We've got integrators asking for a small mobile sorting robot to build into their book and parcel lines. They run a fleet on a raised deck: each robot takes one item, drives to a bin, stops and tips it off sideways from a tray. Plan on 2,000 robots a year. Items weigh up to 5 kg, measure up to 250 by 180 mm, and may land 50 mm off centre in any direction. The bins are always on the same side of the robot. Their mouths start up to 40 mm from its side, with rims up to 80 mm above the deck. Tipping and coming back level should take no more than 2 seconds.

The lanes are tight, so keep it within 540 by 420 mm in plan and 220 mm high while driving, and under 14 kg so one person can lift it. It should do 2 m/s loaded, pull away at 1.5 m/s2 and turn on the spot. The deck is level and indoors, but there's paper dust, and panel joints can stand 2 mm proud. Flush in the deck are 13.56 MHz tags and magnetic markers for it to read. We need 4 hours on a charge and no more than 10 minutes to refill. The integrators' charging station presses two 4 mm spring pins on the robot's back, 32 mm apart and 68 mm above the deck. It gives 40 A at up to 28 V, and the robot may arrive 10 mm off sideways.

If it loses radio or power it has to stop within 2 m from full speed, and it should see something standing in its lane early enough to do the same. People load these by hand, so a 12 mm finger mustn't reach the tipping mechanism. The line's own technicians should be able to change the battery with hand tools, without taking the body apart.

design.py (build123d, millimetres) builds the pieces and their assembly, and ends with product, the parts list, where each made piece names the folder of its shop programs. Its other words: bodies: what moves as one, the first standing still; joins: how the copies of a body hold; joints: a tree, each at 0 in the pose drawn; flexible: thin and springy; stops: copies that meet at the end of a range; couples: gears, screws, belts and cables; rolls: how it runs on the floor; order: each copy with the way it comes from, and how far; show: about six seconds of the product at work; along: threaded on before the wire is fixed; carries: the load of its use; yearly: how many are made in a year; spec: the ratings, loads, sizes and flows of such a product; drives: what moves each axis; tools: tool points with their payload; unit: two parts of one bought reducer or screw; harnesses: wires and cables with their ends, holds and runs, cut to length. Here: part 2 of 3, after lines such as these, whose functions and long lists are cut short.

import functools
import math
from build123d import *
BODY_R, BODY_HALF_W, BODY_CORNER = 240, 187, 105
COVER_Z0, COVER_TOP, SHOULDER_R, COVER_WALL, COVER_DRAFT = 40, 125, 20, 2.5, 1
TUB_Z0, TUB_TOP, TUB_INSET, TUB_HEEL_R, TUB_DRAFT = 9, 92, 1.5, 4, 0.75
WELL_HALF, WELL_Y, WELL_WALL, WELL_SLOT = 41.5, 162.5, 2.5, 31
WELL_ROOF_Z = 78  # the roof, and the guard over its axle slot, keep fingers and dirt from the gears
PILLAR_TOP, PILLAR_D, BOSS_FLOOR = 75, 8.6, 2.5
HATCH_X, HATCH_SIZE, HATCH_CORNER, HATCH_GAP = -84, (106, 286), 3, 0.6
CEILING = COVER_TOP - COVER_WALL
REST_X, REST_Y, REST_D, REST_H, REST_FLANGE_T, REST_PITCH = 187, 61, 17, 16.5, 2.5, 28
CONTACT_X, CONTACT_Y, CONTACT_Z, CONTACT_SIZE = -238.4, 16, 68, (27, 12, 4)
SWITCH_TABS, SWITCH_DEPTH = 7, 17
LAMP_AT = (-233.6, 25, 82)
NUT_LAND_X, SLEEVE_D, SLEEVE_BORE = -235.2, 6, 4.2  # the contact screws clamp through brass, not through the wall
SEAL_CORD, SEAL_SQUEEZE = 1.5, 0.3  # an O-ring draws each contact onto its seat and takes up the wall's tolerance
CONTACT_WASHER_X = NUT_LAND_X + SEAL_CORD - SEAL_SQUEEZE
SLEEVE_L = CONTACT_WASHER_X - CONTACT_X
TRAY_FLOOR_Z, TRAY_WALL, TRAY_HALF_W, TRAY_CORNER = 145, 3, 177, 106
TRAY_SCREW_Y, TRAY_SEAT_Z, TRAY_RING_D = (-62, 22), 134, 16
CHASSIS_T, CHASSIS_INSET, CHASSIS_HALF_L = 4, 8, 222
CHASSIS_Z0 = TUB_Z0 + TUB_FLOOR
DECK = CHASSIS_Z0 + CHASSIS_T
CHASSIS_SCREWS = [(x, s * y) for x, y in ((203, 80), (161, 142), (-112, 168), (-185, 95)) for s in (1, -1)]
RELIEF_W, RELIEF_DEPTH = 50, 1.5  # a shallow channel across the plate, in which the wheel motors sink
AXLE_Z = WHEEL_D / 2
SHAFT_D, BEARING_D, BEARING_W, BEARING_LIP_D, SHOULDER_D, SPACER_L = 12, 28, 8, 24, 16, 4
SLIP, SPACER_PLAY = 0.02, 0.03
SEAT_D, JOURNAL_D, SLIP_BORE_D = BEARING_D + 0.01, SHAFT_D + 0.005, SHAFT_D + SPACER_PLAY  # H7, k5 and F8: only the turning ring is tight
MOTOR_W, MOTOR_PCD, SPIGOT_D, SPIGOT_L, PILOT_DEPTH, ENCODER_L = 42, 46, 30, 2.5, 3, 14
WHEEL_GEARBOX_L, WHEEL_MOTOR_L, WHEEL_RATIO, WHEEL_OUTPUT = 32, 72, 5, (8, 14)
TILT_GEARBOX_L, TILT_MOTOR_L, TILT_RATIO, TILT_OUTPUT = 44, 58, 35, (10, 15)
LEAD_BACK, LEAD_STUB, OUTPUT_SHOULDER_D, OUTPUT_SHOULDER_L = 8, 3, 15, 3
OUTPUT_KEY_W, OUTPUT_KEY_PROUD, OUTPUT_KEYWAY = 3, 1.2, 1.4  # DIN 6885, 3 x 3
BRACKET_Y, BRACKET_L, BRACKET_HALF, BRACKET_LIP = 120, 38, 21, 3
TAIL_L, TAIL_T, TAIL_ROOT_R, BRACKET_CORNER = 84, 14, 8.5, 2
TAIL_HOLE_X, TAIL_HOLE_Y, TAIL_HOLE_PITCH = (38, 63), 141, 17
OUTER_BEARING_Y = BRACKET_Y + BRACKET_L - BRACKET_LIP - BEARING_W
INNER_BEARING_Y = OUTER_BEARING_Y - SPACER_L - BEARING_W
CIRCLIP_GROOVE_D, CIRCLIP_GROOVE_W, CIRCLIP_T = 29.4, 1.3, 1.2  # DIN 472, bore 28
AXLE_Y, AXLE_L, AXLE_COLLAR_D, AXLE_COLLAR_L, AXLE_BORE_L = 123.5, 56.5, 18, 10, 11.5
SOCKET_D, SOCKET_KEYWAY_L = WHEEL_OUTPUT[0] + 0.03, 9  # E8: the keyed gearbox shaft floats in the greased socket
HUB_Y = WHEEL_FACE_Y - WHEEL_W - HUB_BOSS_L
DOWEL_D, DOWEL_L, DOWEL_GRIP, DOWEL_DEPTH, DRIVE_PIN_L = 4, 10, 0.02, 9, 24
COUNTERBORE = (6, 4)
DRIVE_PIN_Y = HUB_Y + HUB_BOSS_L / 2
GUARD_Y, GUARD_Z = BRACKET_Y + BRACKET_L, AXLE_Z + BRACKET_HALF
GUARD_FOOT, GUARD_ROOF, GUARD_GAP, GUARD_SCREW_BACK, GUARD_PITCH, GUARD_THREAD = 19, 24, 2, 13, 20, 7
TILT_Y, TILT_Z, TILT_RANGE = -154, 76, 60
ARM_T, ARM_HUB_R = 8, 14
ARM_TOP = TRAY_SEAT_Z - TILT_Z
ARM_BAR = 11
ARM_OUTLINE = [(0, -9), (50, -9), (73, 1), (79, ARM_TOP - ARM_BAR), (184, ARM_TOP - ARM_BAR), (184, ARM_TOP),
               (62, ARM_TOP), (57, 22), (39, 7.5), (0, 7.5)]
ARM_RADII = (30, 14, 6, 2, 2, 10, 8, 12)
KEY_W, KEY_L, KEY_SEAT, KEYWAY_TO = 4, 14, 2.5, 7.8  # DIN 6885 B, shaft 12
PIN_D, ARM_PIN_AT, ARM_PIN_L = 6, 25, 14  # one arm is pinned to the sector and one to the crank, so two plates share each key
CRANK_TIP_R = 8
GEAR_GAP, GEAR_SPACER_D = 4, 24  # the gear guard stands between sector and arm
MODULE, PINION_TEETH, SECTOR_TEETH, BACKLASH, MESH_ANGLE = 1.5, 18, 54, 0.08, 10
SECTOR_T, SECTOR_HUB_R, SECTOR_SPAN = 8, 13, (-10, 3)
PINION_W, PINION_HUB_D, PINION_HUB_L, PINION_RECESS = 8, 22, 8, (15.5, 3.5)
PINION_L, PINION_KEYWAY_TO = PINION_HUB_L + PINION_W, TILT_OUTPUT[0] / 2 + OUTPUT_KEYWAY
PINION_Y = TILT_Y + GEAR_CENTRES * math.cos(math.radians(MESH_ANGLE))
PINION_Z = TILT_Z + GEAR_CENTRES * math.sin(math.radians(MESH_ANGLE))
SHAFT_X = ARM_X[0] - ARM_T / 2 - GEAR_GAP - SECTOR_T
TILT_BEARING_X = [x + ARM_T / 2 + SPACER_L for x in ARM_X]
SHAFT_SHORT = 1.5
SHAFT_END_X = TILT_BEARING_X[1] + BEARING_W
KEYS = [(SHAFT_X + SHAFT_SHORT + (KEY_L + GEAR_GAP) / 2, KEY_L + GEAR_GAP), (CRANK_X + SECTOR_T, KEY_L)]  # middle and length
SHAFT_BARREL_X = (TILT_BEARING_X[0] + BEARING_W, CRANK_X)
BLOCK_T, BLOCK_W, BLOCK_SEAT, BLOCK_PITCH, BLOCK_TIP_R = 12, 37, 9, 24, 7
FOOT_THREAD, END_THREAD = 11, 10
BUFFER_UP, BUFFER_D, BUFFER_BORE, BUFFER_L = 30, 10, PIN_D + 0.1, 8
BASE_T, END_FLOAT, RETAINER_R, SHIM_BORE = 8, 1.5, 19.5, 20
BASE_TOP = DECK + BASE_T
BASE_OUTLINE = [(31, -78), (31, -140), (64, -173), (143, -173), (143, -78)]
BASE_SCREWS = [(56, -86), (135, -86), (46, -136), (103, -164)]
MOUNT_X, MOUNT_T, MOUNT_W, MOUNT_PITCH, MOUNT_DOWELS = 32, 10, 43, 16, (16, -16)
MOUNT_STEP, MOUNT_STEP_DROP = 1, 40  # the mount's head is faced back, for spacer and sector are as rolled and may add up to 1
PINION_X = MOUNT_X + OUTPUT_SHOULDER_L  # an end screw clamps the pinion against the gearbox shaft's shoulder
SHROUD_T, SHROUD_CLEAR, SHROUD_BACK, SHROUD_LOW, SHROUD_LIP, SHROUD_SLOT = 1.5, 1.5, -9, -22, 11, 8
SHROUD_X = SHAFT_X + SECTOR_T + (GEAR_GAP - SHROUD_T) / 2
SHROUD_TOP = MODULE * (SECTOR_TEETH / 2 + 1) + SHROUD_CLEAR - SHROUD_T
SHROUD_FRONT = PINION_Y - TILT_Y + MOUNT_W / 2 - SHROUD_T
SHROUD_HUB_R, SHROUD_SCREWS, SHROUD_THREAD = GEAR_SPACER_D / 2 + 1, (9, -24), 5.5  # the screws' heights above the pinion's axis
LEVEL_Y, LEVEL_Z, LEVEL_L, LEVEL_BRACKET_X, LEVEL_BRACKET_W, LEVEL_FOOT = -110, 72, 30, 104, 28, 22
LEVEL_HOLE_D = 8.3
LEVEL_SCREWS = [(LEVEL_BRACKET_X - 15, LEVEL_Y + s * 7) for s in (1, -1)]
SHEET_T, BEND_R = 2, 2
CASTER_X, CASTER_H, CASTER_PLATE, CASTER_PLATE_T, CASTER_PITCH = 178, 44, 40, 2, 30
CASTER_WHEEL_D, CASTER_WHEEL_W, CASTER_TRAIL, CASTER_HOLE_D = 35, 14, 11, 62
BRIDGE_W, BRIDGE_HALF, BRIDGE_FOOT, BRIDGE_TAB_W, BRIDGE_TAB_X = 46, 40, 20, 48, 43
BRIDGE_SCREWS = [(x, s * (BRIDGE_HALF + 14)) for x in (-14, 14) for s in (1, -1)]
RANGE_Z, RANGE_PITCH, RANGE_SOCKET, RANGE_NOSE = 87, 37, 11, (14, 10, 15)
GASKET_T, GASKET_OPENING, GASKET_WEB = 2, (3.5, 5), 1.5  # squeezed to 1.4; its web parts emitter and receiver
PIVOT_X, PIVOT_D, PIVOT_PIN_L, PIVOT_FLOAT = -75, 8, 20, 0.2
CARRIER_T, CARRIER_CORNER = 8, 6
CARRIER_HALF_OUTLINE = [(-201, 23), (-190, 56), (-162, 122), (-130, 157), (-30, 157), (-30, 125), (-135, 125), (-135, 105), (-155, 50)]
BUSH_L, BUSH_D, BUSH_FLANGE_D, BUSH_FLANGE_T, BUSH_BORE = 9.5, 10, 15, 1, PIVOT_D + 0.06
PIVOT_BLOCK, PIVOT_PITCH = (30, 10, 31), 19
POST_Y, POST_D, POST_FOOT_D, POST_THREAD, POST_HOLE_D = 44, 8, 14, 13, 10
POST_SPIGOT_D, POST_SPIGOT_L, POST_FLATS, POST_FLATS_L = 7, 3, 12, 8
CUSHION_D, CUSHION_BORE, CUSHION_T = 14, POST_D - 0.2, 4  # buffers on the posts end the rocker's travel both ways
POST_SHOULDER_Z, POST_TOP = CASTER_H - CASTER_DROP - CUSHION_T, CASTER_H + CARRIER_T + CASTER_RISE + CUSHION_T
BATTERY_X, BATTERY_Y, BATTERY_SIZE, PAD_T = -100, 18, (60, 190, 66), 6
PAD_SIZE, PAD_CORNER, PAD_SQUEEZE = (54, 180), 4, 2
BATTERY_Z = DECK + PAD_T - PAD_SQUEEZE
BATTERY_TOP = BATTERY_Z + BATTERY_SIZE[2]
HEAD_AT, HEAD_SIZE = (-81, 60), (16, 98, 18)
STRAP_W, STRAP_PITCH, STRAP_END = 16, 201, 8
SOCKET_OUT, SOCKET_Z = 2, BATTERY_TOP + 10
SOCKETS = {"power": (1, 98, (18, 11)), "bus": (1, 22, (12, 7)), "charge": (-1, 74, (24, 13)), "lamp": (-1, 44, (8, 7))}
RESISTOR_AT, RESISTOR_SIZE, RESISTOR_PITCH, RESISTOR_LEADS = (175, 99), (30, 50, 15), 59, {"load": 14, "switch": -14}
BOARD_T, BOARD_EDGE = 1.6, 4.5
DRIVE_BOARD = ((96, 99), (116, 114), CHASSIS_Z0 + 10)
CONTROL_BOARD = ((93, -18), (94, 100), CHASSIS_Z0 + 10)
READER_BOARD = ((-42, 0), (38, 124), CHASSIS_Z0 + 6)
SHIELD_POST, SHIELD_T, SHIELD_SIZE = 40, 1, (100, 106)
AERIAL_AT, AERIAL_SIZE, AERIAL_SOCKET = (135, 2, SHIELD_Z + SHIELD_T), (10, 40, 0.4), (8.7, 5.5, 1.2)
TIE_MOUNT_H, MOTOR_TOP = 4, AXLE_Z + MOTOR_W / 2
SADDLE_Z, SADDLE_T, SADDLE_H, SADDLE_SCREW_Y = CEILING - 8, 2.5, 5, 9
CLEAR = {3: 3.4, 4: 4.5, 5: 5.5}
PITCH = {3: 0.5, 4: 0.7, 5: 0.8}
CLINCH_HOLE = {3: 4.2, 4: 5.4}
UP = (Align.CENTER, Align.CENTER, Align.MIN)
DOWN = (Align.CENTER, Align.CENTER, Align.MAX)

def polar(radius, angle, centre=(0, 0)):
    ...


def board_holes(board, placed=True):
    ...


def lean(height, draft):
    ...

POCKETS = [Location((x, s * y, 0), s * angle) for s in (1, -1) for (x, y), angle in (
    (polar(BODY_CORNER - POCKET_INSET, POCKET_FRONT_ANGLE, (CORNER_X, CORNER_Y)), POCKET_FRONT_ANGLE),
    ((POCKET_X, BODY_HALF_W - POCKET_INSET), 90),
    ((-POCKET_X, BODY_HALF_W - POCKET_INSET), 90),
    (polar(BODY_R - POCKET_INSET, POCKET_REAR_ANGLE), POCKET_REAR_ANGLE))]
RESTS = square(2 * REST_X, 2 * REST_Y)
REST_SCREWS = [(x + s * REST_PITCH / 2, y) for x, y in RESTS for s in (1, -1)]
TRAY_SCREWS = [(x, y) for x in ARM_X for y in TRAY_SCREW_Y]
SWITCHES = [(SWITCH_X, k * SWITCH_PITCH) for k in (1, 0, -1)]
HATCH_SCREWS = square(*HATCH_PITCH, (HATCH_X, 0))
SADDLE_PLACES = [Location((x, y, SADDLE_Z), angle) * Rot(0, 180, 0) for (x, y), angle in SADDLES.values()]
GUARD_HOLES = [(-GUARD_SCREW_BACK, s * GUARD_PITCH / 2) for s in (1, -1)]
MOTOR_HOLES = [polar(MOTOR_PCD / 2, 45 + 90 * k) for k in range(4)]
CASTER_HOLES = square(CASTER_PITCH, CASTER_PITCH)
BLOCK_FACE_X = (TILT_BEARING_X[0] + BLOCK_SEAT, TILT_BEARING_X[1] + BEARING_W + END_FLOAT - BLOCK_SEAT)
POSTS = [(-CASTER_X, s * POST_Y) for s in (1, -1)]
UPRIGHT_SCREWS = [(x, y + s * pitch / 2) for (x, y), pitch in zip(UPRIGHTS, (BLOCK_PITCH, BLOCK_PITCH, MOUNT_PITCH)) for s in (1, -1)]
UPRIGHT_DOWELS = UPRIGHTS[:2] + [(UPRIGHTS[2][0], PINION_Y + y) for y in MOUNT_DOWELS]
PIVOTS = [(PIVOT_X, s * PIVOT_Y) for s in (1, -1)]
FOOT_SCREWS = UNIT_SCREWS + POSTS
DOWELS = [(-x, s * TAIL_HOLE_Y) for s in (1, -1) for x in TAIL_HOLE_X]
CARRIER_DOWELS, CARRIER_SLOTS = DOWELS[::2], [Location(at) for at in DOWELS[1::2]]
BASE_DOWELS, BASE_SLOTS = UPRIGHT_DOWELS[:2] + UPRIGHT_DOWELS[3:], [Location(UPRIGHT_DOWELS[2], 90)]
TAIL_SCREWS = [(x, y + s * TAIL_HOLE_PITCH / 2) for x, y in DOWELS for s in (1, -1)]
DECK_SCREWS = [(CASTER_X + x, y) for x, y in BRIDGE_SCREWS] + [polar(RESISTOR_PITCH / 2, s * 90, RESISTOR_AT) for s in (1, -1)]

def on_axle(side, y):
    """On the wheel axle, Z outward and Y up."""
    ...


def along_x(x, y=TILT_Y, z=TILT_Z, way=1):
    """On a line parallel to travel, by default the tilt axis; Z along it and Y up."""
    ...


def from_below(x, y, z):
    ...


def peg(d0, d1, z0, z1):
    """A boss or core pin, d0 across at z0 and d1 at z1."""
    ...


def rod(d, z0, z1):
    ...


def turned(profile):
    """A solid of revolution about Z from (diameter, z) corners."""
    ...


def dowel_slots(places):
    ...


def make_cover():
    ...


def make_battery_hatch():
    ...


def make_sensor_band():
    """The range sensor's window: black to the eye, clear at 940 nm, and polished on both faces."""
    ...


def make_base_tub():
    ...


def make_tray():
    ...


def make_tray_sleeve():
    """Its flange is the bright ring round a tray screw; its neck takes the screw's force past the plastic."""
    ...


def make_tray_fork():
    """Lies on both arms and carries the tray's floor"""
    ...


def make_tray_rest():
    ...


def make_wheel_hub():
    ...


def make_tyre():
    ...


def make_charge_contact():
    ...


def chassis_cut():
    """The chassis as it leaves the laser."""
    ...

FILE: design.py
def chassis_fits():
    """Its holes for dowels, guide posts, clinch nuts and standoffs, as (diameter, places)."""
    standoffs = [p for board in (DRIVE_BOARD, CONTROL_BOARD, READER_BOARD) for p in board_holes(board)]
    return [(DOWEL_D + SLIP, PIVOTS), (POST_SPIGOT_D, POSTS), (CLINCH_HOLE[4], CHASSIS_SCREWS), (CLINCH_HOLE[3], standoffs), (4, DECK_SCREWS)]


def make_chassis_plate():
    with BuildPart() as part:
        with BuildSketch():
            add(chassis_cut())
            for d, places in chassis_fits():
                with Locations(*places):
                    Circle(d / 2, mode=Mode.SUBTRACT)
        extrude(amount=CHASSIS_T, dir=(0, 0, 1))
        with Locations((0, 0, CHASSIS_T)):
            Box(RELIEF_W, 2 * BODY_HALF_W, RELIEF_DEPTH, align=DOWN, mode=Mode.SUBTRACT)
    return part.part


def folded(centre_line, width, plane, thickness=SHEET_T, radius=BEND_R):
    """A strip of sheet bent along a centre line."""
    with BuildPart() as part:
        with BuildSketch(plane):
            with BuildLine():
                FilletPolyline(centre_line, radius=radius + thickness / 2)
            trace(line_width=thickness)
        extrude(amount=width / 2, both=True)
    return part.part


def hat_line(half, height, foot):
    """The centre line of a hat section, from its inside half width and height."""
    mid = SHEET_T / 2
    side = [(half + SHEET_T + foot, mid), (half + mid, mid), (half + mid, height + mid)]
    return [(-y, z) for y, z in side] + side[::-1]


BRIDGE_LINE = hat_line(BRIDGE_HALF, CASTER_H - DECK, BRIDGE_FOOT)


def strap_blank():
    with BuildSketch() as blank:
        RectangleRounded(STRAP_W, STRAP_PITCH + 2 * STRAP_END, PAD_CORNER)
        with GridLocations(0, STRAP_PITCH, 1, 2):
            Circle(CLEAR[5] / 2, mode=Mode.SUBTRACT)
    return blank.sketch


def make_battery_strap():
    with BuildPart() as part:
        extrude(strap_blank(), amount=SHEET_T)
    return part.part


def make_caster_bridge():
    with BuildPart() as part:
        add(folded(BRIDGE_LINE, BRIDGE_W, Plane.YZ))
        with Locations(*BRIDGE_SCREWS, *CASTER_HOLES):
            Hole(CLEAR[4] / 2)
    return part.part


RANGE_BRACKET_Z = CASTER_H + SHEET_T
RANGE_BRACKET_LINE = [(-BRIDGE_W / 2, SHEET_T / 2), (BRIDGE_TAB_X - SHEET_T / 2, SHEET_T / 2),
                      (BRIDGE_TAB_X - SHEET_T / 2, RANGE_Z - RANGE_BRACKET_Z + 6)]
LEVEL_BRACKET_LINE = [(-LEVEL_FOOT, SHEET_T / 2), (-SHEET_T / 2, SHEET_T / 2), (-SHEET_T / 2, LEVEL_Z - BASE_TOP + 11)]
GUARD_RISE = WELL_ROOF_Z + WELL_WALL + GUARD_GAP - GUARD_Z
GUARD_LINE = [(-GUARD_FOOT, SHEET_T / 2), (-SHEET_T / 2, SHEET_T / 2), (-SHEET_T / 2, GUARD_RISE + SHEET_T / 2), (GUARD_ROOF, GUARD_RISE + SHEET_T / 2)]


def make_well_guard():
    """Stands on the drive bracket and shuts the axle's slot in the wall and roof of the wheel well."""
    with BuildPart() as part:
        add(folded(GUARD_LINE, 2 * BRACKET_HALF, Plane.XZ))
        with Locations(*GUARD_HOLES):
            Hole(CLEAR[3] / 2)
    return part.part


def make_range_bracket():
    """Stands on the caster bridge and holds the range sensor behind the band."""
    with BuildPart() as part:
        add(folded(RANGE_BRACKET_LINE, BRIDGE_TAB_W, Plane.XZ))
        with Locations(*CASTER_HOLES):
            Hole(CLINCH_HOLE[4] / 2)
        with Locations(*[along_x(BRIDGE_TAB_X, s * RANGE_PITCH / 2, RANGE_Z - RANGE_BRACKET_Z) for s in (1, -1)]):
            Hole(CLINCH_HOLE[3] / 2, SHEET_T)
    return part.part


def make_level_bracket():
    with BuildPart() as part:
        add(folded(LEVEL_BRACKET_LINE, LEVEL_BRACKET_W, Plane.XZ))
        with Locations(*[(x - LEVEL_BRACKET_X, y - LEVEL_Y) for x, y in LEVEL_SCREWS]):
            Hole(CLEAR[4] / 2)
        with Locations(along_x(0, 0, LEVEL_Z - BASE_TOP)):
            Hole(LEVEL_HOLE_D / 2, SHEET_T)
    return part.part


def carrier_blank():
    with BuildSketch() as blank:
        Polygon(*[(x, -y) for x, y in CARRIER_HALF_OUTLINE], *CARRIER_HALF_OUTLINE[::-1], align=None)
        fillet(blank.vertices(), CARRIER_CORNER)
        with Locations(*POSTS):
            Circle(POST_HOLE_D / 2, mode=Mode.SUBTRACT)
    return blank.sketch


def make_caster_carrier():
    """The rocker's yoke: it reaches round the battery from the rear caster to the tails of both drive brackets."""
    with BuildPart() as part:
        extrude(carrier_blank(), amount=CARRIER_T, dir=(0, 0, 1))
        for d, places in ((DOWEL_D + SLIP, CARRIER_DOWELS), (CLEAR[5], TAIL_SCREWS), (4, [(x - CASTER_X, y) for x, y in CASTER_HOLES])):
            with Locations(*places):
                Hole(d / 2)
        extrude(dowel_slots(CARRIER_SLOTS), amount=CARRIER_T, mode=Mode.SUBTRACT)
    return part.part


def make_pivot_block():
    with BuildPart() as part:
        Box(*PIVOT_BLOCK, align=UP)
        with Locations(Location((0, 0, PIVOT_DROP), (90, 0, 0))):
            Hole((PIVOT_D - DOWEL_GRIP) / 2)
        with Locations(*[from_below(s * PIVOT_PITCH / 2, 0, 0) for s in (1, -1)]):
            add(tapped_hole(5, FOOT_THREAD), mode=Mode.SUBTRACT)
        with Locations(from_below(0, 0, 0)):
            add(drilled_hole(DOWEL_D - DOWEL_GRIP, DOWEL_DEPTH), mode=Mode.SUBTRACT)
    return part.part


def post_profile():
    """From the spigot that locates it in the chassis up, as (diameter, z)."""
    shoulder, top = POST_SHOULDER_Z - DECK, POST_TOP - DECK
    spigot = POST_SPIGOT_D - SLIP
    return [(spigot - 0.6, -POST_SPIGOT_L), (spigot, 0.3 - POST_SPIGOT_L), (spigot, 0), (POST_FOOT_D, 0),
            (POST_FOOT_D, shoulder), (POST_D, shoulder), (POST_D, top - 0.4), (POST_D - 0.8, top)]


def make_guide_post():
    top = POST_TOP - DECK
    with BuildPart() as part:
        add(turned([(0, -POST_SPIGOT_L), *post_profile(), (0, top)]))
        with GridLocations(0, POST_FLATS + POST_FOOT_D, 1, 2):  # spanner flats
            Box(POST_FOOT_D, POST_FOOT_D, POST_FLATS_L, align=UP, mode=Mode.SUBTRACT)
        with Locations((0, 0, top)):
            add(tapped_hole(4, END_THREAD), mode=Mode.SUBTRACT)
        with Locations(from_below(0, 0, -POST_SPIGOT_L)):
            add(tapped_hole(5, POST_THREAD), mode=Mode.SUBTRACT)
    return part.part


def make_rocker_buffer():
    """Pushed onto its post, which stretches it."""
    return ring(CUSHION_D, CUSHION_BORE, CUSHION_T)


def make_contact_sleeve():
    return ring(SLEEVE_D, SLEEVE_BORE, SLEEVE_L)


def gasket_blank():
    with BuildSketch() as blank:
        RectangleRounded(*RANGE_NOSE[:2], 1)
        with GridLocations(GASKET_OPENING[0] + GASKET_WEB, 0, 2, 1):
            RectangleRounded(*GASKET_OPENING, 0.5, mode=Mode.SUBTRACT)
    return blank.sketch


def make_sensor_gasket():
    with BuildPart() as part:
        extrude(gasket_blank(), amount=GASKET_T)
    return part.part


def make_battery_pad():
    with BuildPart() as part:
        with BuildSketch():
            RectangleRounded(*PAD_SIZE, PAD_CORNER)
        extrude(amount=PAD_T)
    return part.part


def make_dirt_shield():
    with BuildPart() as part:
        with BuildSketch():
            RectangleRounded(*SHIELD_SIZE, PAD_CORNER)
            with Locations(*board_holes(CONTROL_BOARD, placed=False)):
                Circle(CLEAR[3] / 2, mode=Mode.SUBTRACT)
        extrude(amount=SHIELD_T)
    return part.part


def bare_board(board):
    with BuildPart() as part:
        with BuildSketch():
            Rectangle(*board[1])
            with Locations(*board_holes(board, placed=False)):
                Circle(1.6, mode=Mode.SUBTRACT)
        extrude(amount=BOARD_T)
    return part.part


def make_drive_board():
    return bare_board(DRIVE_BOARD)


def make_control_board():
    return bare_board(CONTROL_BOARD)


def make_reader_board():
    return bare_board(READER_BOARD)


# ---------------------------------------------------------------- drive unit

def ring(outer, inner, length):
    return turned([(inner, 0), (outer, 0), (outer, length), (inner, length)])


def drilled_hole(d, depth):
    """A blind hole down from z = 0 with the point of a 140 degree drill."""
    return turned([(0, 0), (d, 0), (d, -depth), (0, -depth - lean(d / 2, 20))])


def tapped_hole(size, thread):
    """A blind metric thread down from z = 0, drilled three pitches deeper."""
    with BuildPart() as part:
        add(rod(size, -thread, 0))
        add(drilled_hole(size - PITCH[size], thread + 3 * PITCH[size]))
    return part.part


def under_foot(x, drop, z):
    """On the foot of an upright piece whose Y is up, looking out of the metal."""
    return Location((x, -drop, z), (90, 0, 0))


PIVOT_DROP = AXLE_Z - DECK
BLOCK_DROP = TILT_Z - BASE_TOP
MOUNT_DROP = PINION_Z - BASE_TOP


def mirrored_outline(right):
    return right + [(-x, y) for x, y in right[::-1]]


def drive_bracket_section():
    """The bearing housing with its tail; it is the same both ways up, so one piece serves left and right."""
    with BuildSketch() as section:
        Rectangle(2 * BRACKET_HALF, 2 * BRACKET_HALF)
        fillet(section.vertices(), BRACKET_CORNER)
        RectangleRounded(TAIL_L, TAIL_T, BRACKET_CORNER, align=(Align.MIN, Align.CENTER))
        fillet(section.vertices().sort_by_distance((BRACKET_HALF, 0, 0))[:2], TAIL_ROOT_R)
    return section.sketch


def make_drive_bracket():
    groove = INNER_BEARING_Y - BRACKET_Y
    with BuildPart() as part:
        extrude(drive_bracket_section(), amount=BRACKET_L)
        add(turned([(0, 0), (SPIGOT_D + 1, 0), (SPIGOT_D, 0.5), (SPIGOT_D, PILOT_DEPTH), (SEAT_D + 1, PILOT_DEPTH),
                    (SEAT_D, PILOT_DEPTH + 0.5), (SEAT_D, BRACKET_L - BRACKET_LIP), (BEARING_LIP_D, BRACKET_L - BRACKET_LIP),
                    (BEARING_LIP_D, BRACKET_L), (0, BRACKET_L)]), mode=Mode.SUBTRACT)
        add(rod(CIRCLIP_GROOVE_D, groove - CIRCLIP_GROOVE_W, groove), mode=Mode.SUBTRACT)
        with Locations(*[(x, y, BRACKET_L) for x, y in MOTOR_HOLES]):
            CounterBoreHole(CLEAR[3] / 2, COUNTERBORE[0] / 2, COUNTERBORE[1])
        with Locations((-PIVOT_X, 0)):
            Hole(BUSH_D / 2)
            add(peg(BUSH_D - 1, BUSH_D + 1, BRACKET_L - 1, BRACKET_L), mode=Mode.SUBTRACT)
        for x in TAIL_HOLE_X:
            for step, d in ((-0.5, 5), (0, DOWEL_D - DOWEL_GRIP), (0.5, 5)):
                with Locations(under_foot(x, TAIL_T / 2, TAIL_HOLE_Y - BRACKET_Y + step * TAIL_HOLE_PITCH)):
                    Hole(d / 2, TAIL_T)
        with Locations(*[Location((x, s * BRACKET_HALF, BRACKET_L + back), (-s * 90, 0, 0)) for back, x in GUARD_HOLES for s in (1, -1)]):
            add(tapped_hole(3, GUARD_THREAD), mode=Mode.SUBTRACT)
    return part.part


def axle_profile():
    """From the collar to the wheel end, as (diameter, z)."""
    shoulder = INNER_BEARING_Y - AXLE_Y
    return [(AXLE_COLLAR_D - 1, 0), (AXLE_COLLAR_D, 0.5), (AXLE_COLLAR_D, AXLE_COLLAR_L), (SHOULDER_D, AXLE_COLLAR_L), (SHOULDER_D, shoulder),
            (JOURNAL_D, shoulder), (JOURNAL_D, HUB_Y - SPACER_L - AXLE_Y), (SHAFT_D - SLIP, HUB_Y - SPACER_L - AXLE_Y + 0.5),
            (SHAFT_D - SLIP, AXLE_L - 0.5), (SHAFT_D - 1, AXLE_L)]


def make_wheel_axle():
    with BuildPart() as part:
        add(turned([(0, 0), *axle_profile(), (0, AXLE_L)]))
        add(rod(SOCKET_D, 0, AXLE_BORE_L), mode=Mode.SUBTRACT)
        with Locations(from_below(0, 0, 0)):
            add(drilled_hole(WHEEL_OUTPUT[0] - 0.2, AXLE_BORE_L + 1), mode=Mode.SUBTRACT)
        add(peg(WHEEL_OUTPUT[0] + 1, WHEEL_OUTPUT[0] - 1, 0, 1), mode=Mode.SUBTRACT)
        with Locations((0, 0, AXLE_L)):
            add(tapped_hole(4, END_THREAD), mode=Mode.SUBTRACT)
        with Locations(Location((0, 0, DRIVE_PIN_Y - AXLE_Y), (0, 90, 0))):
            Hole((DOWEL_D - DOWEL_GRIP) / 2)
        with BuildSketch():  # the blind keyway is milled from the end, so its back is round
            SlotCenterPoint((WHEEL_OUTPUT[0] / 2, 0), (WHEEL_OUTPUT[0] / 2 + OUTPUT_KEYWAY, 0), OUTPUT_KEY_W)
        extrude(amount=SOCKET_KEYWAY_L, mode=Mode.SUBTRACT)
    return part.part


def make_spacer():
    return ring(SHOULDER_D, SLIP_BORE_D, SPACER_L)


# ---------------------------------------------------------------- tilt drive

def gear_outline(teeth, first, last):
    """Involute teeth first to last, at 20 degrees; tooth 0 lies on +X."""
    pitch_r = MODULE * teeth / 2
    base_r, root_r, tip_r = pitch_r * math.cos(math.radians(20)), pitch_r - 1.25 * MODULE, pitch_r + MODULE

    def involute(radius):
        pressure = math.acos(min(base_r / radius, 1))
        return math.tan(pressure) - pressure

    def point(tooth, side, radius):
        half = (math.pi * MODULE / 2 - BACKLASH) / (2 * pitch_r) + involute(pitch_r) - involute(radius)
        return polar(radius, 360 * tooth / teeth + side * math.degrees(half))

    start_r = max(base_r, root_r)
    radii = [start_r + (tip_r - start_r) * k / 4 for k in range(5)]
    with BuildLine() as outline:
        for tooth in range(first, last + 1):
            for side in (-1, 1):
                ThreePointArc([point(tooth, side, r) for r in radii[:3]])
                ThreePointArc([point(tooth, side, r) for r in radii[2:]])
                if start_r > root_r:
                    Line(point(tooth, side, root_r), point(tooth, side, start_r))
            RadiusArc(point(tooth, -1, tip_r), point(tooth, 1, tip_r), -tip_r)
            if tooth < last or last - first + 1 == teeth:
                RadiusArc(point(tooth, 1, root_r), point(tooth + 1, -1, root_r), -root_r)
    return outline.line, point(first, -1, root_r), point(last, 1, root_r)


def keyed_bore(d, key_w, key_to):
    with BuildSketch() as bore:
        Circle(d / 2)
        Rectangle(key_to, key_w, align=(Align.MIN, Align.CENTER))
    return bore.sketch


def hub_holes():
    """The keyed bore and the pin hole that sector, crank and arms have in common."""
    with BuildSketch() as holes:
        add(keyed_bore(SLIP_BORE_D, KEY_W, KEYWAY_TO))
        with Locations((ARM_PIN_AT, 0)):
            Circle((PIN_D - DOWEL_GRIP) / 2)
    return holes.sketch


def sector_blank():
    """The sector before its teeth are cut; its flanks end in the middle of a gap."""
    start, end = (360 * (tooth + side / 2) / SECTOR_TEETH for tooth, side in zip(SECTOR_SPAN, (-1, 1)))
    tip_r = MODULE * (SECTOR_TEETH / 2 + 1)
    with BuildSketch() as blank:
        with BuildLine():
            rim = CenterArc((0, 0), tip_r, start, end - start)
            hub = CenterArc((0, 0), SECTOR_HUB_R, end + 68, start - end + 224)
            Polyline(rim @ 1, polar(tip_r - 6, end), hub @ 0)
            Polyline(hub @ 1, polar(tip_r - 6, start), rim @ 0)
        make_face()
    return blank.sketch


def make_sector_gear():
    teeth, start, end = gear_outline(SECTOR_TEETH, SECTOR_SPAN[0] - 1, SECTOR_SPAN[1] + 1)
    with BuildPart() as part:
        with BuildSketch():
            with BuildLine():
                add(teeth)
                Polyline(end, (-30, 30), (-30, -40), start)
            make_face()
            add(sector_blank(), mode=Mode.INTERSECT)
            add(hub_holes(), mode=Mode.SUBTRACT)
        extrude(amount=SECTOR_T, dir=(0, 0, 1))
    return part.part


def crank_blank():
    angle = math.degrees(math.acos((SECTOR_HUB_R - CRANK_TIP_R) / ARM_PIN_AT))
    with BuildSketch() as blank:
        with BuildLine():
            tip = CenterArc((ARM_PIN_AT, 0), CRANK_TIP_R, -angle, 2 * angle)
            hub = CenterArc((0, 0), SECTOR_HUB_R, angle, 360 - 2 * angle)
            Line(tip @ 1, hub @ 0)
            Line(hub @ 1, tip @ 0)
        make_face()
    return blank.sketch


def make_arm_crank():
    with BuildPart() as part:
        extrude(crank_blank(), amount=SECTOR_T, dir=(0, 0, 1))
        extrude(hub_holes(), amount=SECTOR_T, mode=Mode.SUBTRACT)
    return part.part


def gear_spacer_blank():
    with BuildSketch() as blank:
        Circle(GEAR_SPACER_D / 2)
        add(keyed_bore(SHAFT_D + 0.3, KEY_W + 0.4, KEYWAY_TO + 0.2), mode=Mode.SUBTRACT)
    return blank.sketch


def make_gear_spacer():
    with BuildPart() as part:
        extrude(gear_spacer_blank(), amount=GEAR_GAP)
    return part.part

def shroud_wall():
    """The guard's wall; the ways for the shaft and the sector's pin are open below, so that it drops over them."""
    with BuildSketch() as wall:
        Polygon((SHROUD_BACK, SHROUD_HUB_R), (0, SHROUD_HUB_R), (0, 0), (ARM_PIN_AT + SHROUD_SLOT / 2, 0), (ARM_PIN_AT + SHROUD_SLOT / 2, SHROUD_LOW),
                (SHROUD_FRONT, SHROUD_LOW), (SHROUD_FRONT, SHROUD_TOP), (SHROUD_BACK, SHROUD_TOP), align=None)
        Circle(SHROUD_HUB_R, mode=Mode.SUBTRACT)
        SlotArc(Edge.make_circle(ARM_PIN_AT, start_angle=0, end_angle=TILT_RANGE + 8), SHROUD_SLOT, mode=Mode.SUBTRACT)
    return wall.sketch


# Roof, outer end and the end that is screwed to the motor mount: the middle of the wall's edge with X outward, the width and the flat length
SHROUD_FLANGES = [(Location(((SHROUD_BACK + SHROUD_FRONT) / 2, SHROUD_TOP, 0), 90), SHROUD_FRONT - SHROUD_BACK, SHROUD_LIP),
                  (Location((SHROUD_BACK, (SHROUD_HUB_R + SHROUD_TOP) / 2, 0), 180), SHROUD_TOP - SHROUD_HUB_R, SHROUD_LIP),
                  (Location((SHROUD_FRONT, (SHROUD_LOW + SHROUD_TOP) / 2, 0)), SHROUD_TOP - SHROUD_LOW, SHROUD_X - SHROUD_T - MOUNT_X)]
SHROUD_SCREW_DEPTH = SHROUD_X - MOUNT_X - MOUNT_T / 2


def make_gear_guard():
    """Shuts pinion and sector off from the arm's slot, against fingers and grit."""
    mid, out = SHROUD_T / 2, 1.5 * SHROUD_T
    with BuildPart() as part:
        extrude(shroud_wall(), amount=SHROUD_T, dir=(0, 0, 1))
        for edge, width, length in SHROUD_FLANGES:
            with Locations(edge):
                add(folded([(-1, mid), (out, mid), (out, -SHROUD_T - length)], width, Plane.XZ, SHROUD_T, SHROUD_T))
        with Locations(*[Location((SHROUD_FRONT + out, PINION_Z - TILT_Z + up, -SHROUD_SCREW_DEPTH), (0, 90, 0)) for up in SHROUD_SCREWS]):
            Hole(CLEAR[3] / 2, SHROUD_T)
    return part.part


def make_pinion():
    with BuildPart() as part:
        with BuildSketch(Plane.XY.offset(PINION_HUB_L)):
            with BuildLine():
                add(gear_outline(PINION_TEETH, 0, PINION_TEETH - 1)[0])
            make_face()
        extrude(amount=PINION_W, dir=(0, 0, 1))
        add(turned([(0, 0), (PINION_HUB_D - 1, 0), (PINION_HUB_D, 0.5), (PINION_HUB_D, PINION_HUB_L), (0, PINION_HUB_L)]))
        extrude(keyed_bore(TILT_OUTPUT[0], OUTPUT_KEY_W, PINION_KEYWAY_TO), amount=PINION_L, mode=Mode.SUBTRACT)
        add(peg(TILT_OUTPUT[0] + 1, TILT_OUTPUT[0] - 1, 0, 1), mode=Mode.SUBTRACT)
        add(rod(PINION_RECESS[0], PINION_L - PINION_RECESS[1], PINION_L), mode=Mode.SUBTRACT)
    return part.part


def arm_blank():
    with BuildSketch() as blank:
        Polygon(*ARM_OUTLINE, align=None)
        for corner, radius in zip(ARM_OUTLINE[1:-1], ARM_RADII):
            fillet(blank.vertices().sort_by_distance((*corner, 0))[0], radius)
        Circle(ARM_HUB_R)
        fillet(blank.vertices().filter_by_position(Axis.X, 1, ARM_HUB_R - 1), 10)
    return blank.sketch


def make_tilt_arm():
    with BuildPart() as part:
        extrude(arm_blank(), amount=ARM_T, dir=(0, 0, 1))
        extrude(hub_holes(), amount=ARM_T, mode=Mode.SUBTRACT)
        with Locations(*[Location((y - TILT_Y, ARM_TOP, ARM_T / 2), (-90, 0, 0)) for y in TRAY_SCREW_Y]):
            Hole(2.5, ARM_BAR)
    return part.part


def tilt_shaft_profile():
    """From the gear end to the far end, as (diameter, z); both ends stop short, so that the end screws clamp."""
    start, end = SHAFT_SHORT, SHAFT_END_X - SHAFT_X - SHAFT_SHORT
    a, b = (x - SHAFT_X for x in SHAFT_BARREL_X)
    slip, seat = SHAFT_D - SLIP / 2, a - BEARING_W
    return [(slip - 0.8, start), (slip, start + 0.4), (slip, seat - 0.5), (JOURNAL_D, seat), (JOURNAL_D, a), (SHOULDER_D, a),
            (SHOULDER_D, b), (JOURNAL_D, b), (JOURNAL_D, end - 0.4), (JOURNAL_D - 0.8, end)]


def key_place(x):
    return Location(Plane((SHAFT_D / 2 - KEY_SEAT, 0, x - SHAFT_X), x_dir=(0, 0, 1), z_dir=(1, 0, 0)))


def make_key(length):
    with BuildPart() as part:
        Box(length, KEY_W, KEY_W, align=UP)
    return part.part


def make_tilt_shaft():
    profile = tilt_shaft_profile()
    start, end = profile[0][1], profile[-1][1]
    with BuildPart() as part:
        add(turned([(0, start), *profile, (0, end)]))
        with Locations((0, 0, end), from_below(0, 0, start)):
            add(tapped_hole(4, END_THREAD), mode=Mode.SUBTRACT)
        for x, length in KEYS:
            with BuildSketch(Plane(key_place(x))):
                SlotCenterToCenter(length, KEY_W)
        extrude(amount=SHOULDER_D / 2, mode=Mode.SUBTRACT)
    return part.part


def tilt_base_blank():
    with BuildSketch() as blank:
        Polygon(*BASE_OUTLINE, align=None)
        fillet(blank.vertices(), 2)
    return blank.sketch


def make_tilt_base():
    """Holds blocks and motor mount at the gears' centre distance; the tilt unit comes out on it as one."""
    with BuildPart() as part:
        extrude(tilt_base_blank(), amount=BASE_T, dir=(0, 0, 1))
        for d, *places in ((CLEAR[5], *UPRIGHT_SCREWS), (DOWEL_D + SLIP, *BASE_DOWELS), (5, *BASE_SCREWS), (4, *LEVEL_SCREWS)):
            with Locations(*places):
                Hole(d / 2)
        extrude(dowel_slots(BASE_SLOTS), amount=BASE_T, mode=Mode.SUBTRACT)
    return part.part


def foot_holes(drop, z, pitch=BLOCK_PITCH, dowels=(0,)):
    with BuildPart() as part:
        with Locations(*[under_foot(s * pitch / 2, drop, z) for s in (1, -1)]):
            add(tapped_hole(5, FOOT_THREAD))
        with Locations(*[under_foot(x, drop, z) for x in dowels]):
            add(drilled_hole(DOWEL_D - DOWEL_GRIP, DOWEL_DEPTH))
    return part.part


def tilt_block_section(stock=0.0):
    with BuildSketch() as section:
        Polygon(*mirrored_outline([(BLOCK_W / 2, -BLOCK_DROP - stock), (BLOCK_W / 2, 10), (BLOCK_TIP_R, BUFFER_UP + BLOCK_TIP_R)]), align=None)
        fillet(section.vertices().filter_by_position(Axis.Y, 0, 2 * BUFFER_UP), 6)
    return section.sketch


def make_tilt_block():
    with BuildPart() as part:
        extrude(tilt_block_section(), amount=BLOCK_T)
        add(turned([(0, 0), (SEAT_D + 1, 0), (SEAT_D, 0.5), (SEAT_D, BLOCK_SEAT), (BEARING_LIP_D, BLOCK_SEAT),
                    (BEARING_LIP_D, BLOCK_T), (0, BLOCK_T)]), mode=Mode.SUBTRACT)
        with Locations((0, BUFFER_UP)):
            Hole((PIN_D - DOWEL_GRIP) / 2)
        with GridLocations(0, 2 * RETAINER_R, 1, 2):
            Hole(2)
        add(foot_holes(BLOCK_DROP, BLOCK_T / 2), mode=Mode.SUBTRACT)
    return part.part


def make_buffer():
    return ring(BUFFER_D, BUFFER_BORE, BUFFER_L)


def motor_mount_section(stock=0.0):
    with BuildSketch() as section:
        Polygon(*mirrored_outline([(MOUNT_W / 2, -MOUNT_DROP - stock), (MOUNT_W / 2, MOUNT_W / 2)]), align=None)
        fillet(section.vertices().group_by(Axis.Y)[-1], 4)
    return section.sketch


def make_motor_mount():
    with BuildPart() as part:
        extrude(motor_mount_section(), amount=MOUNT_T)
        with Locations((0, -MOUNT_STEP_DROP, MOUNT_T)):
            Box(MOUNT_W, MOUNT_STEP_DROP + MOUNT_W / 2, MOUNT_STEP, align=(Align.CENTER, Align.MIN, Align.MAX), mode=Mode.SUBTRACT)
        add(turned([(0, 0), (SPIGOT_D + 1, 0), (SPIGOT_D, 0.5), (SPIGOT_D, MOUNT_T), (0, MOUNT_T)]), mode=Mode.SUBTRACT)
        with Locations(*[(x, y, MOUNT_T) for x, y in MOTOR_HOLES]):
            CounterBoreHole(CLEAR[3] / 2, COUNTERBORE[0] / 2, COUNTERBORE[1])
        add(foot_holes(MOUNT_DROP, MOUNT_T / 2, MOUNT_PITCH, MOUNT_DOWELS), mode=Mode.SUBTRACT)
        with Locations(*[Location((MOUNT_W / 2, up, MOUNT_T / 2), (0, 90, 0)) for up in SHROUD_SCREWS]):
            add(tapped_hole(3, SHROUD_THREAD), mode=Mode.SUBTRACT)
    return part.part


# ---------------------------------------------------------------- bought units

def motor_frame(z0, z1):
    with BuildPart() as part:
        with BuildSketch(Plane.XY.offset(z0)) as section:
            Rectangle(MOTOR_W, MOTOR_W)
            chamfer(section.vertices(), 2.5)
        extrude(amount=z1 - z0)
    return part.part


def lead_grommet(z):
    return Location((0, 0, z), (-90, 0, 0)) * rod(9, MOTOR_W / 2 - 3, MOTOR_W / 2 + LEAD_STUB)


def make_gearbox(length):
    """Planetary gearbox housing; its flange lies at z = 0 and the motor behind it."""
    with BuildPart() as part:
        add([motor_frame(-9, 0), motor_frame(-length, 6 - length), rod(MOTOR_W - 1, -length, 0), rod(SPIGOT_D - 2 * SLIP, 0, SPIGOT_L)])
        add([rod(32, -length, -12), rod(OUTPUT_SHOULDER_D + 0.1, -12, SPIGOT_L)], mode=Mode.SUBTRACT)
        with Locations(*MOTOR_HOLES):
            Hole(1.5, 9)
    return part.part


def make_gearbox_output(length, output, key, tapped=False):
    """Planet carrier with its shouldered and keyed shaft."""
    (d, reach), (key_z, key_l) = output, key
    with BuildPart() as part:
        add([rod(31, 2 - length, -12.1), rod(OUTPUT_SHOULDER_D, -13, OUTPUT_SHOULDER_L), rod(d - SLIP, 0, reach)])
        add(rod(10.4, -length, 12.1 - length), mode=Mode.SUBTRACT)
        with Locations((d / 2 + OUTPUT_KEY_PROUD - OUTPUT_KEY_W / 2, 0, key_z)):
            Box(OUTPUT_KEY_W, OUTPUT_KEY_W - SLIP, key_l, align=UP)
        if tapped:
            add(rod(4, reach - END_THREAD, reach), mode=Mode.SUBTRACT)
    return part.part


def make_stator(gearbox, length):
    back = -gearbox - length
    with BuildPart() as part:
        add([motor_frame(back, -gearbox), lead_grommet(back + LEAD_BACK)])
        add([rod(22, back + 10, -gearbox - 10), rod(6.1, back, -gearbox)], mode=Mode.SUBTRACT)
    return part.part


def make_rotor(gearbox, length):
    """Magnet rotor with the gearbox's sun and the encoder's disc."""
    back = -gearbox - length
    with BuildPart() as part:
        add([rod(6, back - 8, 3 - gearbox), rod(21, back + 10.1, -gearbox - 10.1), rod(10, 2 - gearbox, 12 - gearbox), rod(26, back - 7, back - 6)])
    return part.part


def make_encoder(gearbox, length):
    back = -gearbox - length
    with BuildPart() as part:
        add([rod(MOTOR_W - 2, back - ENCODER_L, back), lead_grommet(back - ENCODER_L / 2)])
        add(rod(30, back - ENCODER_L + 3, back), mode=Mode.SUBTRACT)
    return part.part


CASTER_AXLE_Z = CASTER_WHEEL_D / 2
CASTER_RACE_Z = CASTER_H - CASTER_PLATE_T


def make_caster_plate():
    with BuildPart() as part:
        with BuildSketch(Plane.XY.offset(CASTER_RACE_Z)):
            RectangleRounded(CASTER_PLATE, CASTER_PLATE, 4)
            with Locations(*CASTER_HOLES):
                Circle(CLEAR[4] / 2, mode=Mode.SUBTRACT)
        extrude(amount=CASTER_PLATE_T)
        add([rod(28, CASTER_RACE_Z - 2.8, CASTER_RACE_Z), rod(8, CASTER_RACE_Z - 6, CASTER_RACE_Z), rod(13, CASTER_RACE_Z - 6, CASTER_RACE_Z - 5)])
    return part.part


def make_caster_fork():
    top = CASTER_RACE_Z - 2.85
    with BuildPart() as part:
        with BuildSketch(Plane.XZ):
            Polygon((-CASTER_TRAIL - 5, CASTER_AXLE_Z), (-CASTER_TRAIL + 4, CASTER_AXLE_Z - 3), (11, top - 2), (-11, top - 2), align=None)
            with Locations((-CASTER_TRAIL, CASTER_AXLE_Z)):
                Circle(5.2)
        extrude(amount=CASTER_WHEEL_W / 2 + 2.2, both=True)
        Box(60, CASTER_WHEEL_W + 0.4, 2 * top, mode=Mode.SUBTRACT)
        with Locations((0, 0, top - 2.1)):
            add(ring(30, 8.1, 2.1))
        with Locations((-CASTER_TRAIL, 0, CASTER_AXLE_Z)):
            Cylinder(2.5, CASTER_WHEEL_W + 6, rotation=(90, 0, 0))
    return part.part


def make_caster_wheel():
    with BuildPart() as part:
        with Locations(Location((-CASTER_TRAIL, 0, CASTER_AXLE_Z), (90, 0, 0))):
            Cylinder(CASTER_WHEEL_D / 2, CASTER_WHEEL_W)
            fillet(part.edges().filter_by(GeomType.CIRCLE), 3)
            Hole(2.55)
    return part.part


def make_battery():
    with BuildPart() as part:
        Box(*BATTERY_SIZE, align=UP)
        fillet(part.edges(), 3)
        with Locations((HEAD_AT[0] - BATTERY_X, -BATTERY_Y, -BATTERY_Z)):
            with Locations((0, HEAD_AT[1], BATTERY_TOP)):
                Box(*HEAD_SIZE, align=UP)
            for side, y, size in SOCKETS.values():
                with Locations((side * HEAD_SIZE[0] / 2, y, SOCKET_Z)):
                    Box(2 * SOCKET_OUT, *size)
    return part.part


def make_brake_resistor():
    """Wirewound in an aluminium case, with one pair of leads for the winding and one for its thermal switch."""
    with BuildPart() as part:
        with BuildSketch():
            RectangleRounded(16, RESISTOR_PITCH + 9, 3)
            with GridLocations(0, RESISTOR_PITCH, 1, 2):
                Circle(CLEAR[4] / 2, mode=Mode.SUBTRACT)
        extrude(amount=SHEET_T)
        Box(*RESISTOR_SIZE, align=UP)
        with Locations(*[(0, y, RESISTOR_SIZE[2]) for y in RESISTOR_LEADS.values()]):
            add(rod(9, 0, LEAD_STUB))
    return part.part


def make_pivot_bush():
    return turned([(BUSH_BORE, 0), (BUSH_FLANGE_D, 0), (BUSH_FLANGE_D, -BUSH_FLANGE_T), (BUSH_D, -BUSH_FLANGE_T), (BUSH_D, 0.6 - BUSH_L),
                   (BUSH_D - 0.5, -BUSH_L), (BUSH_BORE, -BUSH_L)])


def make_range_sensor():
    """A time-of-flight module of 8 by 8 zones; it looks along Z, with its socket on top."""
    with BuildPart() as part:
        with BuildSketch():
            SlotCenterToCenter(RANGE_PITCH, 7.5)
            with GridLocations(RANGE_PITCH, 0, 2, 1):
                Circle(1.6, mode=Mode.SUBTRACT)
        extrude(amount=1.5)
        Box(29.5, 13, 7, align=UP)
        Box(*RANGE_NOSE, align=UP)
        with Locations((0, RANGE_SOCKET / 2, 0)):
            Box(10, RANGE_SOCKET, 6, align=UP)
        with Locations((2, 0, RANGE_NOSE[2]), (-2, 0, RANGE_NOSE[2])):
            Hole(1.25, 0.5)
    return part.part


def make_level_sensor():
    return turned([(0, -LEVEL_L), (8, -LEVEL_L), (8, -0.5), (7, 0), (0, 0)])


def make_rocker_switch(tabs):
    with BuildPart() as part:
        Box(21, 15, 2, align=UP)
        Box(19, 12.7, 11, align=DOWN)
        with GridLocations(SWITCH_TABS, 0, tabs, 1):
            Box(0.8, 4.8, SWITCH_DEPTH, align=DOWN)
        with BuildSketch(Plane.XZ):
            Polygon((-8, 2), (8, 2), (8.3, 5), (-8.3, 3), align=None)
        extrude(amount=5, both=True)
        with BuildSketch(Plane.XZ):  # the barbs that catch under the panel
            Polygon(*mirrored_outline([(9.5, -9), (10.2, -COVER_WALL)]), align=None)
        extrude(amount=2, both=True)
    return part.part


def make_lamp():
    with BuildPart() as part:
        add([rod(5.8, 0, 1), rod(5, 1, 8.6)])
        fillet(part.edges().group_by(Axis.Z)[-1], 2.4)
        with GridLocations(2.5, 0, 2, 1):
            Box(0.5, 0.5, 4, align=DOWN)
    return part.part


def make_aerial():
    """A self-adhesive foil aerial; its lead leaves along X."""
    with BuildPart() as part:
        Box(*AERIAL_SIZE, align=UP)
        Box(AERIAL_SIZE[0] / 2, 3, 2, align=(Align.MIN, Align.CENTER, Align.MIN))
    return part.part


def make_tie_mount():
    """A self-adhesive saddle for a cable tie; the bundle lies along X."""
    with BuildPart() as part:
        Box(12.5, 12.5, 1.2, align=UP)
        Box(8, 4, TIE_MOUNT_H, align=UP)
        with Locations((0, 0, 1.2)):
            Box(4, 5, 1.6, align=UP, mode=Mode.SUBTRACT)
    return part.part


def make_tie_saddle():
    """A saddle for a cable tie with a lug for one screw; the bundle lies along X."""
    with BuildPart() as part:
        with BuildSketch():
            SlotCenterPoint((0, SADDLE_SCREW_Y / 2), (0, SADDLE_SCREW_Y), 8)
        extrude(amount=SADDLE_T)
        Box(7, 3, SADDLE_H, align=UP)
        with Locations((0, 0, SADDLE_T)):
            Box(4, 5, 1.3, align=UP, mode=Mode.SUBTRACT)
        with Locations((0, SADDLE_SCREW_Y)):
            Hole(1.6)
    return part.part


# ---------------------------------------------------------------- standard parts

def hexagon(across_flats, z0, z1):
    with BuildPart() as part:
        with BuildSketch(Plane.XY.offset(z0)):
            RegularPolygon(across_flats / 2, 6, major_radius=False)
        extrude(amount=z1 - z0)
    return part.part


def screw(size, length, head, socket):
    """head: its outline as (diameter, z), from the shank to the top."""
    top = head[-1][1]
    with BuildPart() as part:
        add(turned([(0, -length), (0.8 * size, -length), (size, 0.1 * size - length), *head, (0, top)]))
        add(hexagon(socket, top - 0.55 * socket, top), mode=Mode.SUBTRACT)
    return part.part


def make_cap_screw(length):
    return screw(3, length, [(3, 0), (5.5, 0), (5.5, 2.7), (5, 3)], 2.5)


def make_button_screw(size, length):
    head, height = 1.9 * size, 0.55 * size
    return screw(size, length, [(size, 0), (head, 0), (head, 0.15 * height), (0.8 * head, 0.65 * height), (0.45 * head, height)], size / 2 + 0.5)


def make_countersunk_screw(size, length):
    return screw(size, length, [(size, -0.62 * size), (2.24 * size, 0)], size / 2 + 0.5)


def make_tapping_screw():
    return screw(2.9, 9.5, [(2.9, 0), (5.5, 0), (5.5, 1.4), (3.6, 2.4)], 2)


def make_nut(size, across_flats, height):
    with BuildPart() as part:
        add(hexagon(across_flats, 0, height))
        Hole(size / 2)
    return part.part


def make_dowel(d, length):
    return turned([(0, 0), (0.8 * d, 0), (d, 0.1 * d), (d, length - 0.1 * d), (0.8 * d, length), (0, length)])


def make_clinch_nut(size, d, height):
    return turned([(size, -0.9), (CLINCH_HOLE[size], -0.9), (CLINCH_HOLE[size], 0), (d, 0), (d, height), (size, height)])


def make_insert():
    return turned([(3, -6), (4, -6), (4, 0), (3, 0)])


def make_shield_post():
    with BuildPart() as part:
        add([hexagon(5.5, 0, SHIELD_POST), rod(3, -6, 0)])
        add(rod(3, SHIELD_POST - 8, SHIELD_POST), mode=Mode.SUBTRACT)
    return part.part


def make_strap_post():
    length = BATTERY_TOP - DECK
    with BuildPart() as part:
        add(hexagon(8, 0, length))
        add([rod(5, 0, POST_THREAD), rod(5, length - POST_THREAD, length)], mode=Mode.SUBTRACT)
    return part.part


def make_o_ring(bore, cord):
    with BuildPart() as part:
        Torus((bore + cord) / 2, cord / 2)
    return part.part


def make_circlip():
    with BuildPart() as part:
        add(ring(CIRCLIP_GROOVE_D, BEARING_LIP_D, CIRCLIP_T))
        with Locations((0, BEARING_D / 2)):
            Box(7, 8, 4, mode=Mode.SUBTRACT)
        with PolarLocations(CIRCLIP_GROOVE_D / 2 - 2.5, 2, 65, 100):
            add(rod(4.6, 0, CIRCLIP_T))
            Hole(1)
    return part.part


# ---------------------------------------------------------------- assembly

SIDES = (1, -1)
TILT_MOTOR = along_x(MOUNT_X, PINION_Y, PINION_Z) * Rot(0, 0, 180)  # its leads leave downward, clear of the battery's way out
PINION_PHASE = (MESH_ANGLE + 180 + (MESH_ANGLE * SECTOR_TEETH + 180) / PINION_TEETH) % (360 / PINION_TEETH)
PINION = along_x(PINION_X, PINION_Y, PINION_Z) * Rot(0, 0, PINION_PHASE)
BLOCKS = [along_x(BLOCK_FACE_X[0], way=-1), along_x(BLOCK_FACE_X[1])]
BEARINGS = [on_axle(s, y) for s in SIDES for y in (INNER_BEARING_Y, OUTER_BEARING_Y)] + [along_x(x) for x in TILT_BEARING_X]
SPACERS = ([on_axle(s, y + BEARING_W) for s in SIDES for y in (INNER_BEARING_Y, OUTER_BEARING_Y)]
           + [along_x(x - SPACER_L) for x in TILT_BEARING_X])
SHAFT_ENDS = [along_x(SHAFT_X, way=-1), along_x(SHAFT_END_X), PINION * Pos(Z=PINION_L - PINION_RECESS[1])]
RETAINERS = [along_x(BLOCK_FACE_X[0], z=TILT_Z + s * RETAINER_R) for s in SIDES]
CASTERS = [Location((s * CASTER_X, 0, 0)) for s in SIDES]
CONTACTS = [along_x(CONTACT_X, s * CONTACT_Y, CONTACT_Z, -1) for s in SIDES]
CONTACT_LUG_X, LUG_T, SPRING_WASHER_T = CONTACT_WASHER_X + 0.8, 1, 1
GUARDS = [Location((0, s * GUARD_Y, GUARD_Z), s * 90) for s in SIDES]
RANGE_SENSOR = along_x(CASTER_X + BRIDGE_TAB_X, 0, RANGE_Z)
WASHER_T = 1.2

if __name__ == "__main__":
    rest, contact, hub, tyre = make_tray_rest(), make_charge_contact(), make_wheel_hub(), make_tyre()
    bracket, axle, spacer, arm, block = make_drive_bracket(), make_wheel_axle(), make_spacer(), make_tilt_arm(), make_tilt_block()
    post, bush, cushion, sleeve = make_guide_post(), make_pivot_bush(), make_rocker_buffer(), make_tray_sleeve()
    wheel_unit, tilt_unit = (WHEEL_GEARBOX_L, WHEEL_MOTOR_L), (TILT_GEARBOX_L, TILT_MOTOR_L)
    inner_ring, outer_ring = ring(17.1, SHAFT_D, BEARING_W), ring(BEARING_D, 17.2, BEARING_W)
    m3x6, m4x6, m4x8, m5x12, m5x16 = (make_button_screw(*size) for size in ((3, 6), (4, 6), (4, 8), (5, 12), (5, 16)))
    m3x8, m3x12, m3x40 = (make_cap_screw(length) for length in (8, 12, 40))
    tray_screw, hatch_screw, rest_screw = make_countersunk_screw(5, 20), make_countersunk_screw(3, 8), make_tapping_screw()
    insert, clinch_nut, dowel, tie_mount = make_insert(), make_clinch_nut(4, 7.9, 2), make_dowel(DOWEL_D, DOWEL_L), make_tie_mount()
    end_washer = ring(15, 4.3, WASHER_T)
    standoff, low_standoff, shield_post = ring(CLINCH_HOLE[3], 3, 10), ring(CLINCH_HOLE[3], 3, 6), make_shield_post()
    assembly = Compound(children=[
        Location() * make_base_tub(),  # Base tub-1
        Location() * make_cover(),  # Cover-1
        Location() * make_sensor_band(),  # Sensor band-1
        Location() * make_tray(),  # Tray-1
        Location((0, 0, TRAY_SEAT_Z)) * make_tray_fork(),  # Tray fork-1
        *[Location((x, y, TRAY_FLOOR_Z)) * sleeve for x, y in TRAY_SCREWS],  # Tray sleeve
        *[Location((x, y, TRAY_FLOOR_Z)) * tray_screw for x, y in TRAY_SCREWS],  # Tray screw
        *[Location((x, y, COVER_TOP)) * rest for x, y in RESTS],  # Tray rest
        *[Location((x, y, COVER_TOP + REST_FLANGE_T)) * rest_screw for x, y in REST_SCREWS],  # Rest screw
        *[Location((x, y, COVER_TOP)) * make_rocker_switch(3) for x, y in SWITCHES[:2]],  # Red switch
        Location((*SWITCHES[2], COVER_TOP)) * make_rocker_switch(2),  # Black switch-1
        *[place * Pos(Z=PILLAR_TOP) * insert for place in POCKETS],  # Insert
        *[place * Pos(Z=PILLAR_TOP + BOSS_FLOOR) * m3x8 for place in POCKETS],  # Cover screw
        Location((HATCH_X, 0, CEILING)) * make_battery_hatch(),  # Battery hatch-1
        *[Location((x, y, CEILING)) * insert for x, y in HATCH_SCREWS],  # Insert
        *[Location((x, y, COVER_TOP)) * hatch_screw for x, y in HATCH_SCREWS],  # Hatch screw
        *[place * make_tie_saddle() for place in SADDLE_PLACES],  # Tie saddle
        *[place * Pos(0, SADDLE_SCREW_Y, SADDLE_T) * rest_screw for place in SADDLE_PLACES],  # Saddle screw
        *[place * contact for place in CONTACTS],  # Charge contact
        *[place * Pos(Z=CONTACT_SIZE[2]) * make_countersunk_screw(4, 16) for place in CONTACTS],  # Contact screw
        *[along_x(CONTACT_X, s * CONTACT_Y, CONTACT_Z) * make_contact_sleeve() for s in SIDES],  # Contact sleeve
        *[along_x(CONTACT_WASHER_X, s * CONTACT_Y, CONTACT_Z) * ring(9, 4.3, 0.8) for s in SIDES],  # Contact washer
        *[along_x((NUT_LAND_X + CONTACT_WASHER_X) / 2, s * CONTACT_Y, CONTACT_Z) * make_o_ring(SLEEVE_D, SEAL_CORD) for s in SIDES],  # O-ring
        *[along_x(CONTACT_LUG_X + LUG_T, s * CONTACT_Y, CONTACT_Z) * ring(9, 4.3, SPRING_WASHER_T) for s in SIDES],  # Conical washer
        *[along_x(CONTACT_LUG_X + LUG_T + SPRING_WASHER_T, s * CONTACT_Y, CONTACT_Z) * make_nut(4, 7, 3.2) for s in SIDES],  # Contact nut
        along_x(*LAMP_AT, -1) * make_lamp(),  # Charge lamp-1
        Location((0, 0, CHASSIS_Z0)) * make_chassis_plate(),  # Chassis plate-1
        *[Location((x, y, DECK)) * clinch_nut for x, y in CHASSIS_SCREWS],  # Clinch nut
        *[from_below(x, y, TUB_Z0) * make_button_screw(4, 10) for x, y in CHASSIS_SCREWS],  # Chassis screw
        *[from_below(x, y, CHASSIS_Z0) * m5x12 for x, y in FOOT_SCREWS],  # Foot screw
        *[Location((x, y, CASTER_H + DOWEL_D - DOWEL_L)) * dowel for x, y in DOWELS],  # Dowel
        *[Location((x, y, BASE_TOP - DOWEL_D)) * dowel for x, y in UPRIGHT_DOWELS],  # Dowel
        *[Location((x, y, CHASSIS_Z0 + 0.2)) * dowel for x, y in PIVOTS],  # Dowel
        *[Location((x, y, DECK + SHEET_T)) * m4x6 for x, y in DECK_SCREWS],  # Deck screw
        *[Location((x, y, BASE_TOP + SHEET_T)) * m4x6 for x, y in LEVEL_SCREWS],  # Deck screw
        *[on_axle(s, BRACKET_Y) * Rot(0, 0, 90 - 90 * s) * bracket for s in SIDES],  # Drive bracket
        *[Location((x, y, CASTER_H + CARRIER_T)) * make_button_screw(5, 20) for x, y in TAIL_SCREWS],  # Tail screw
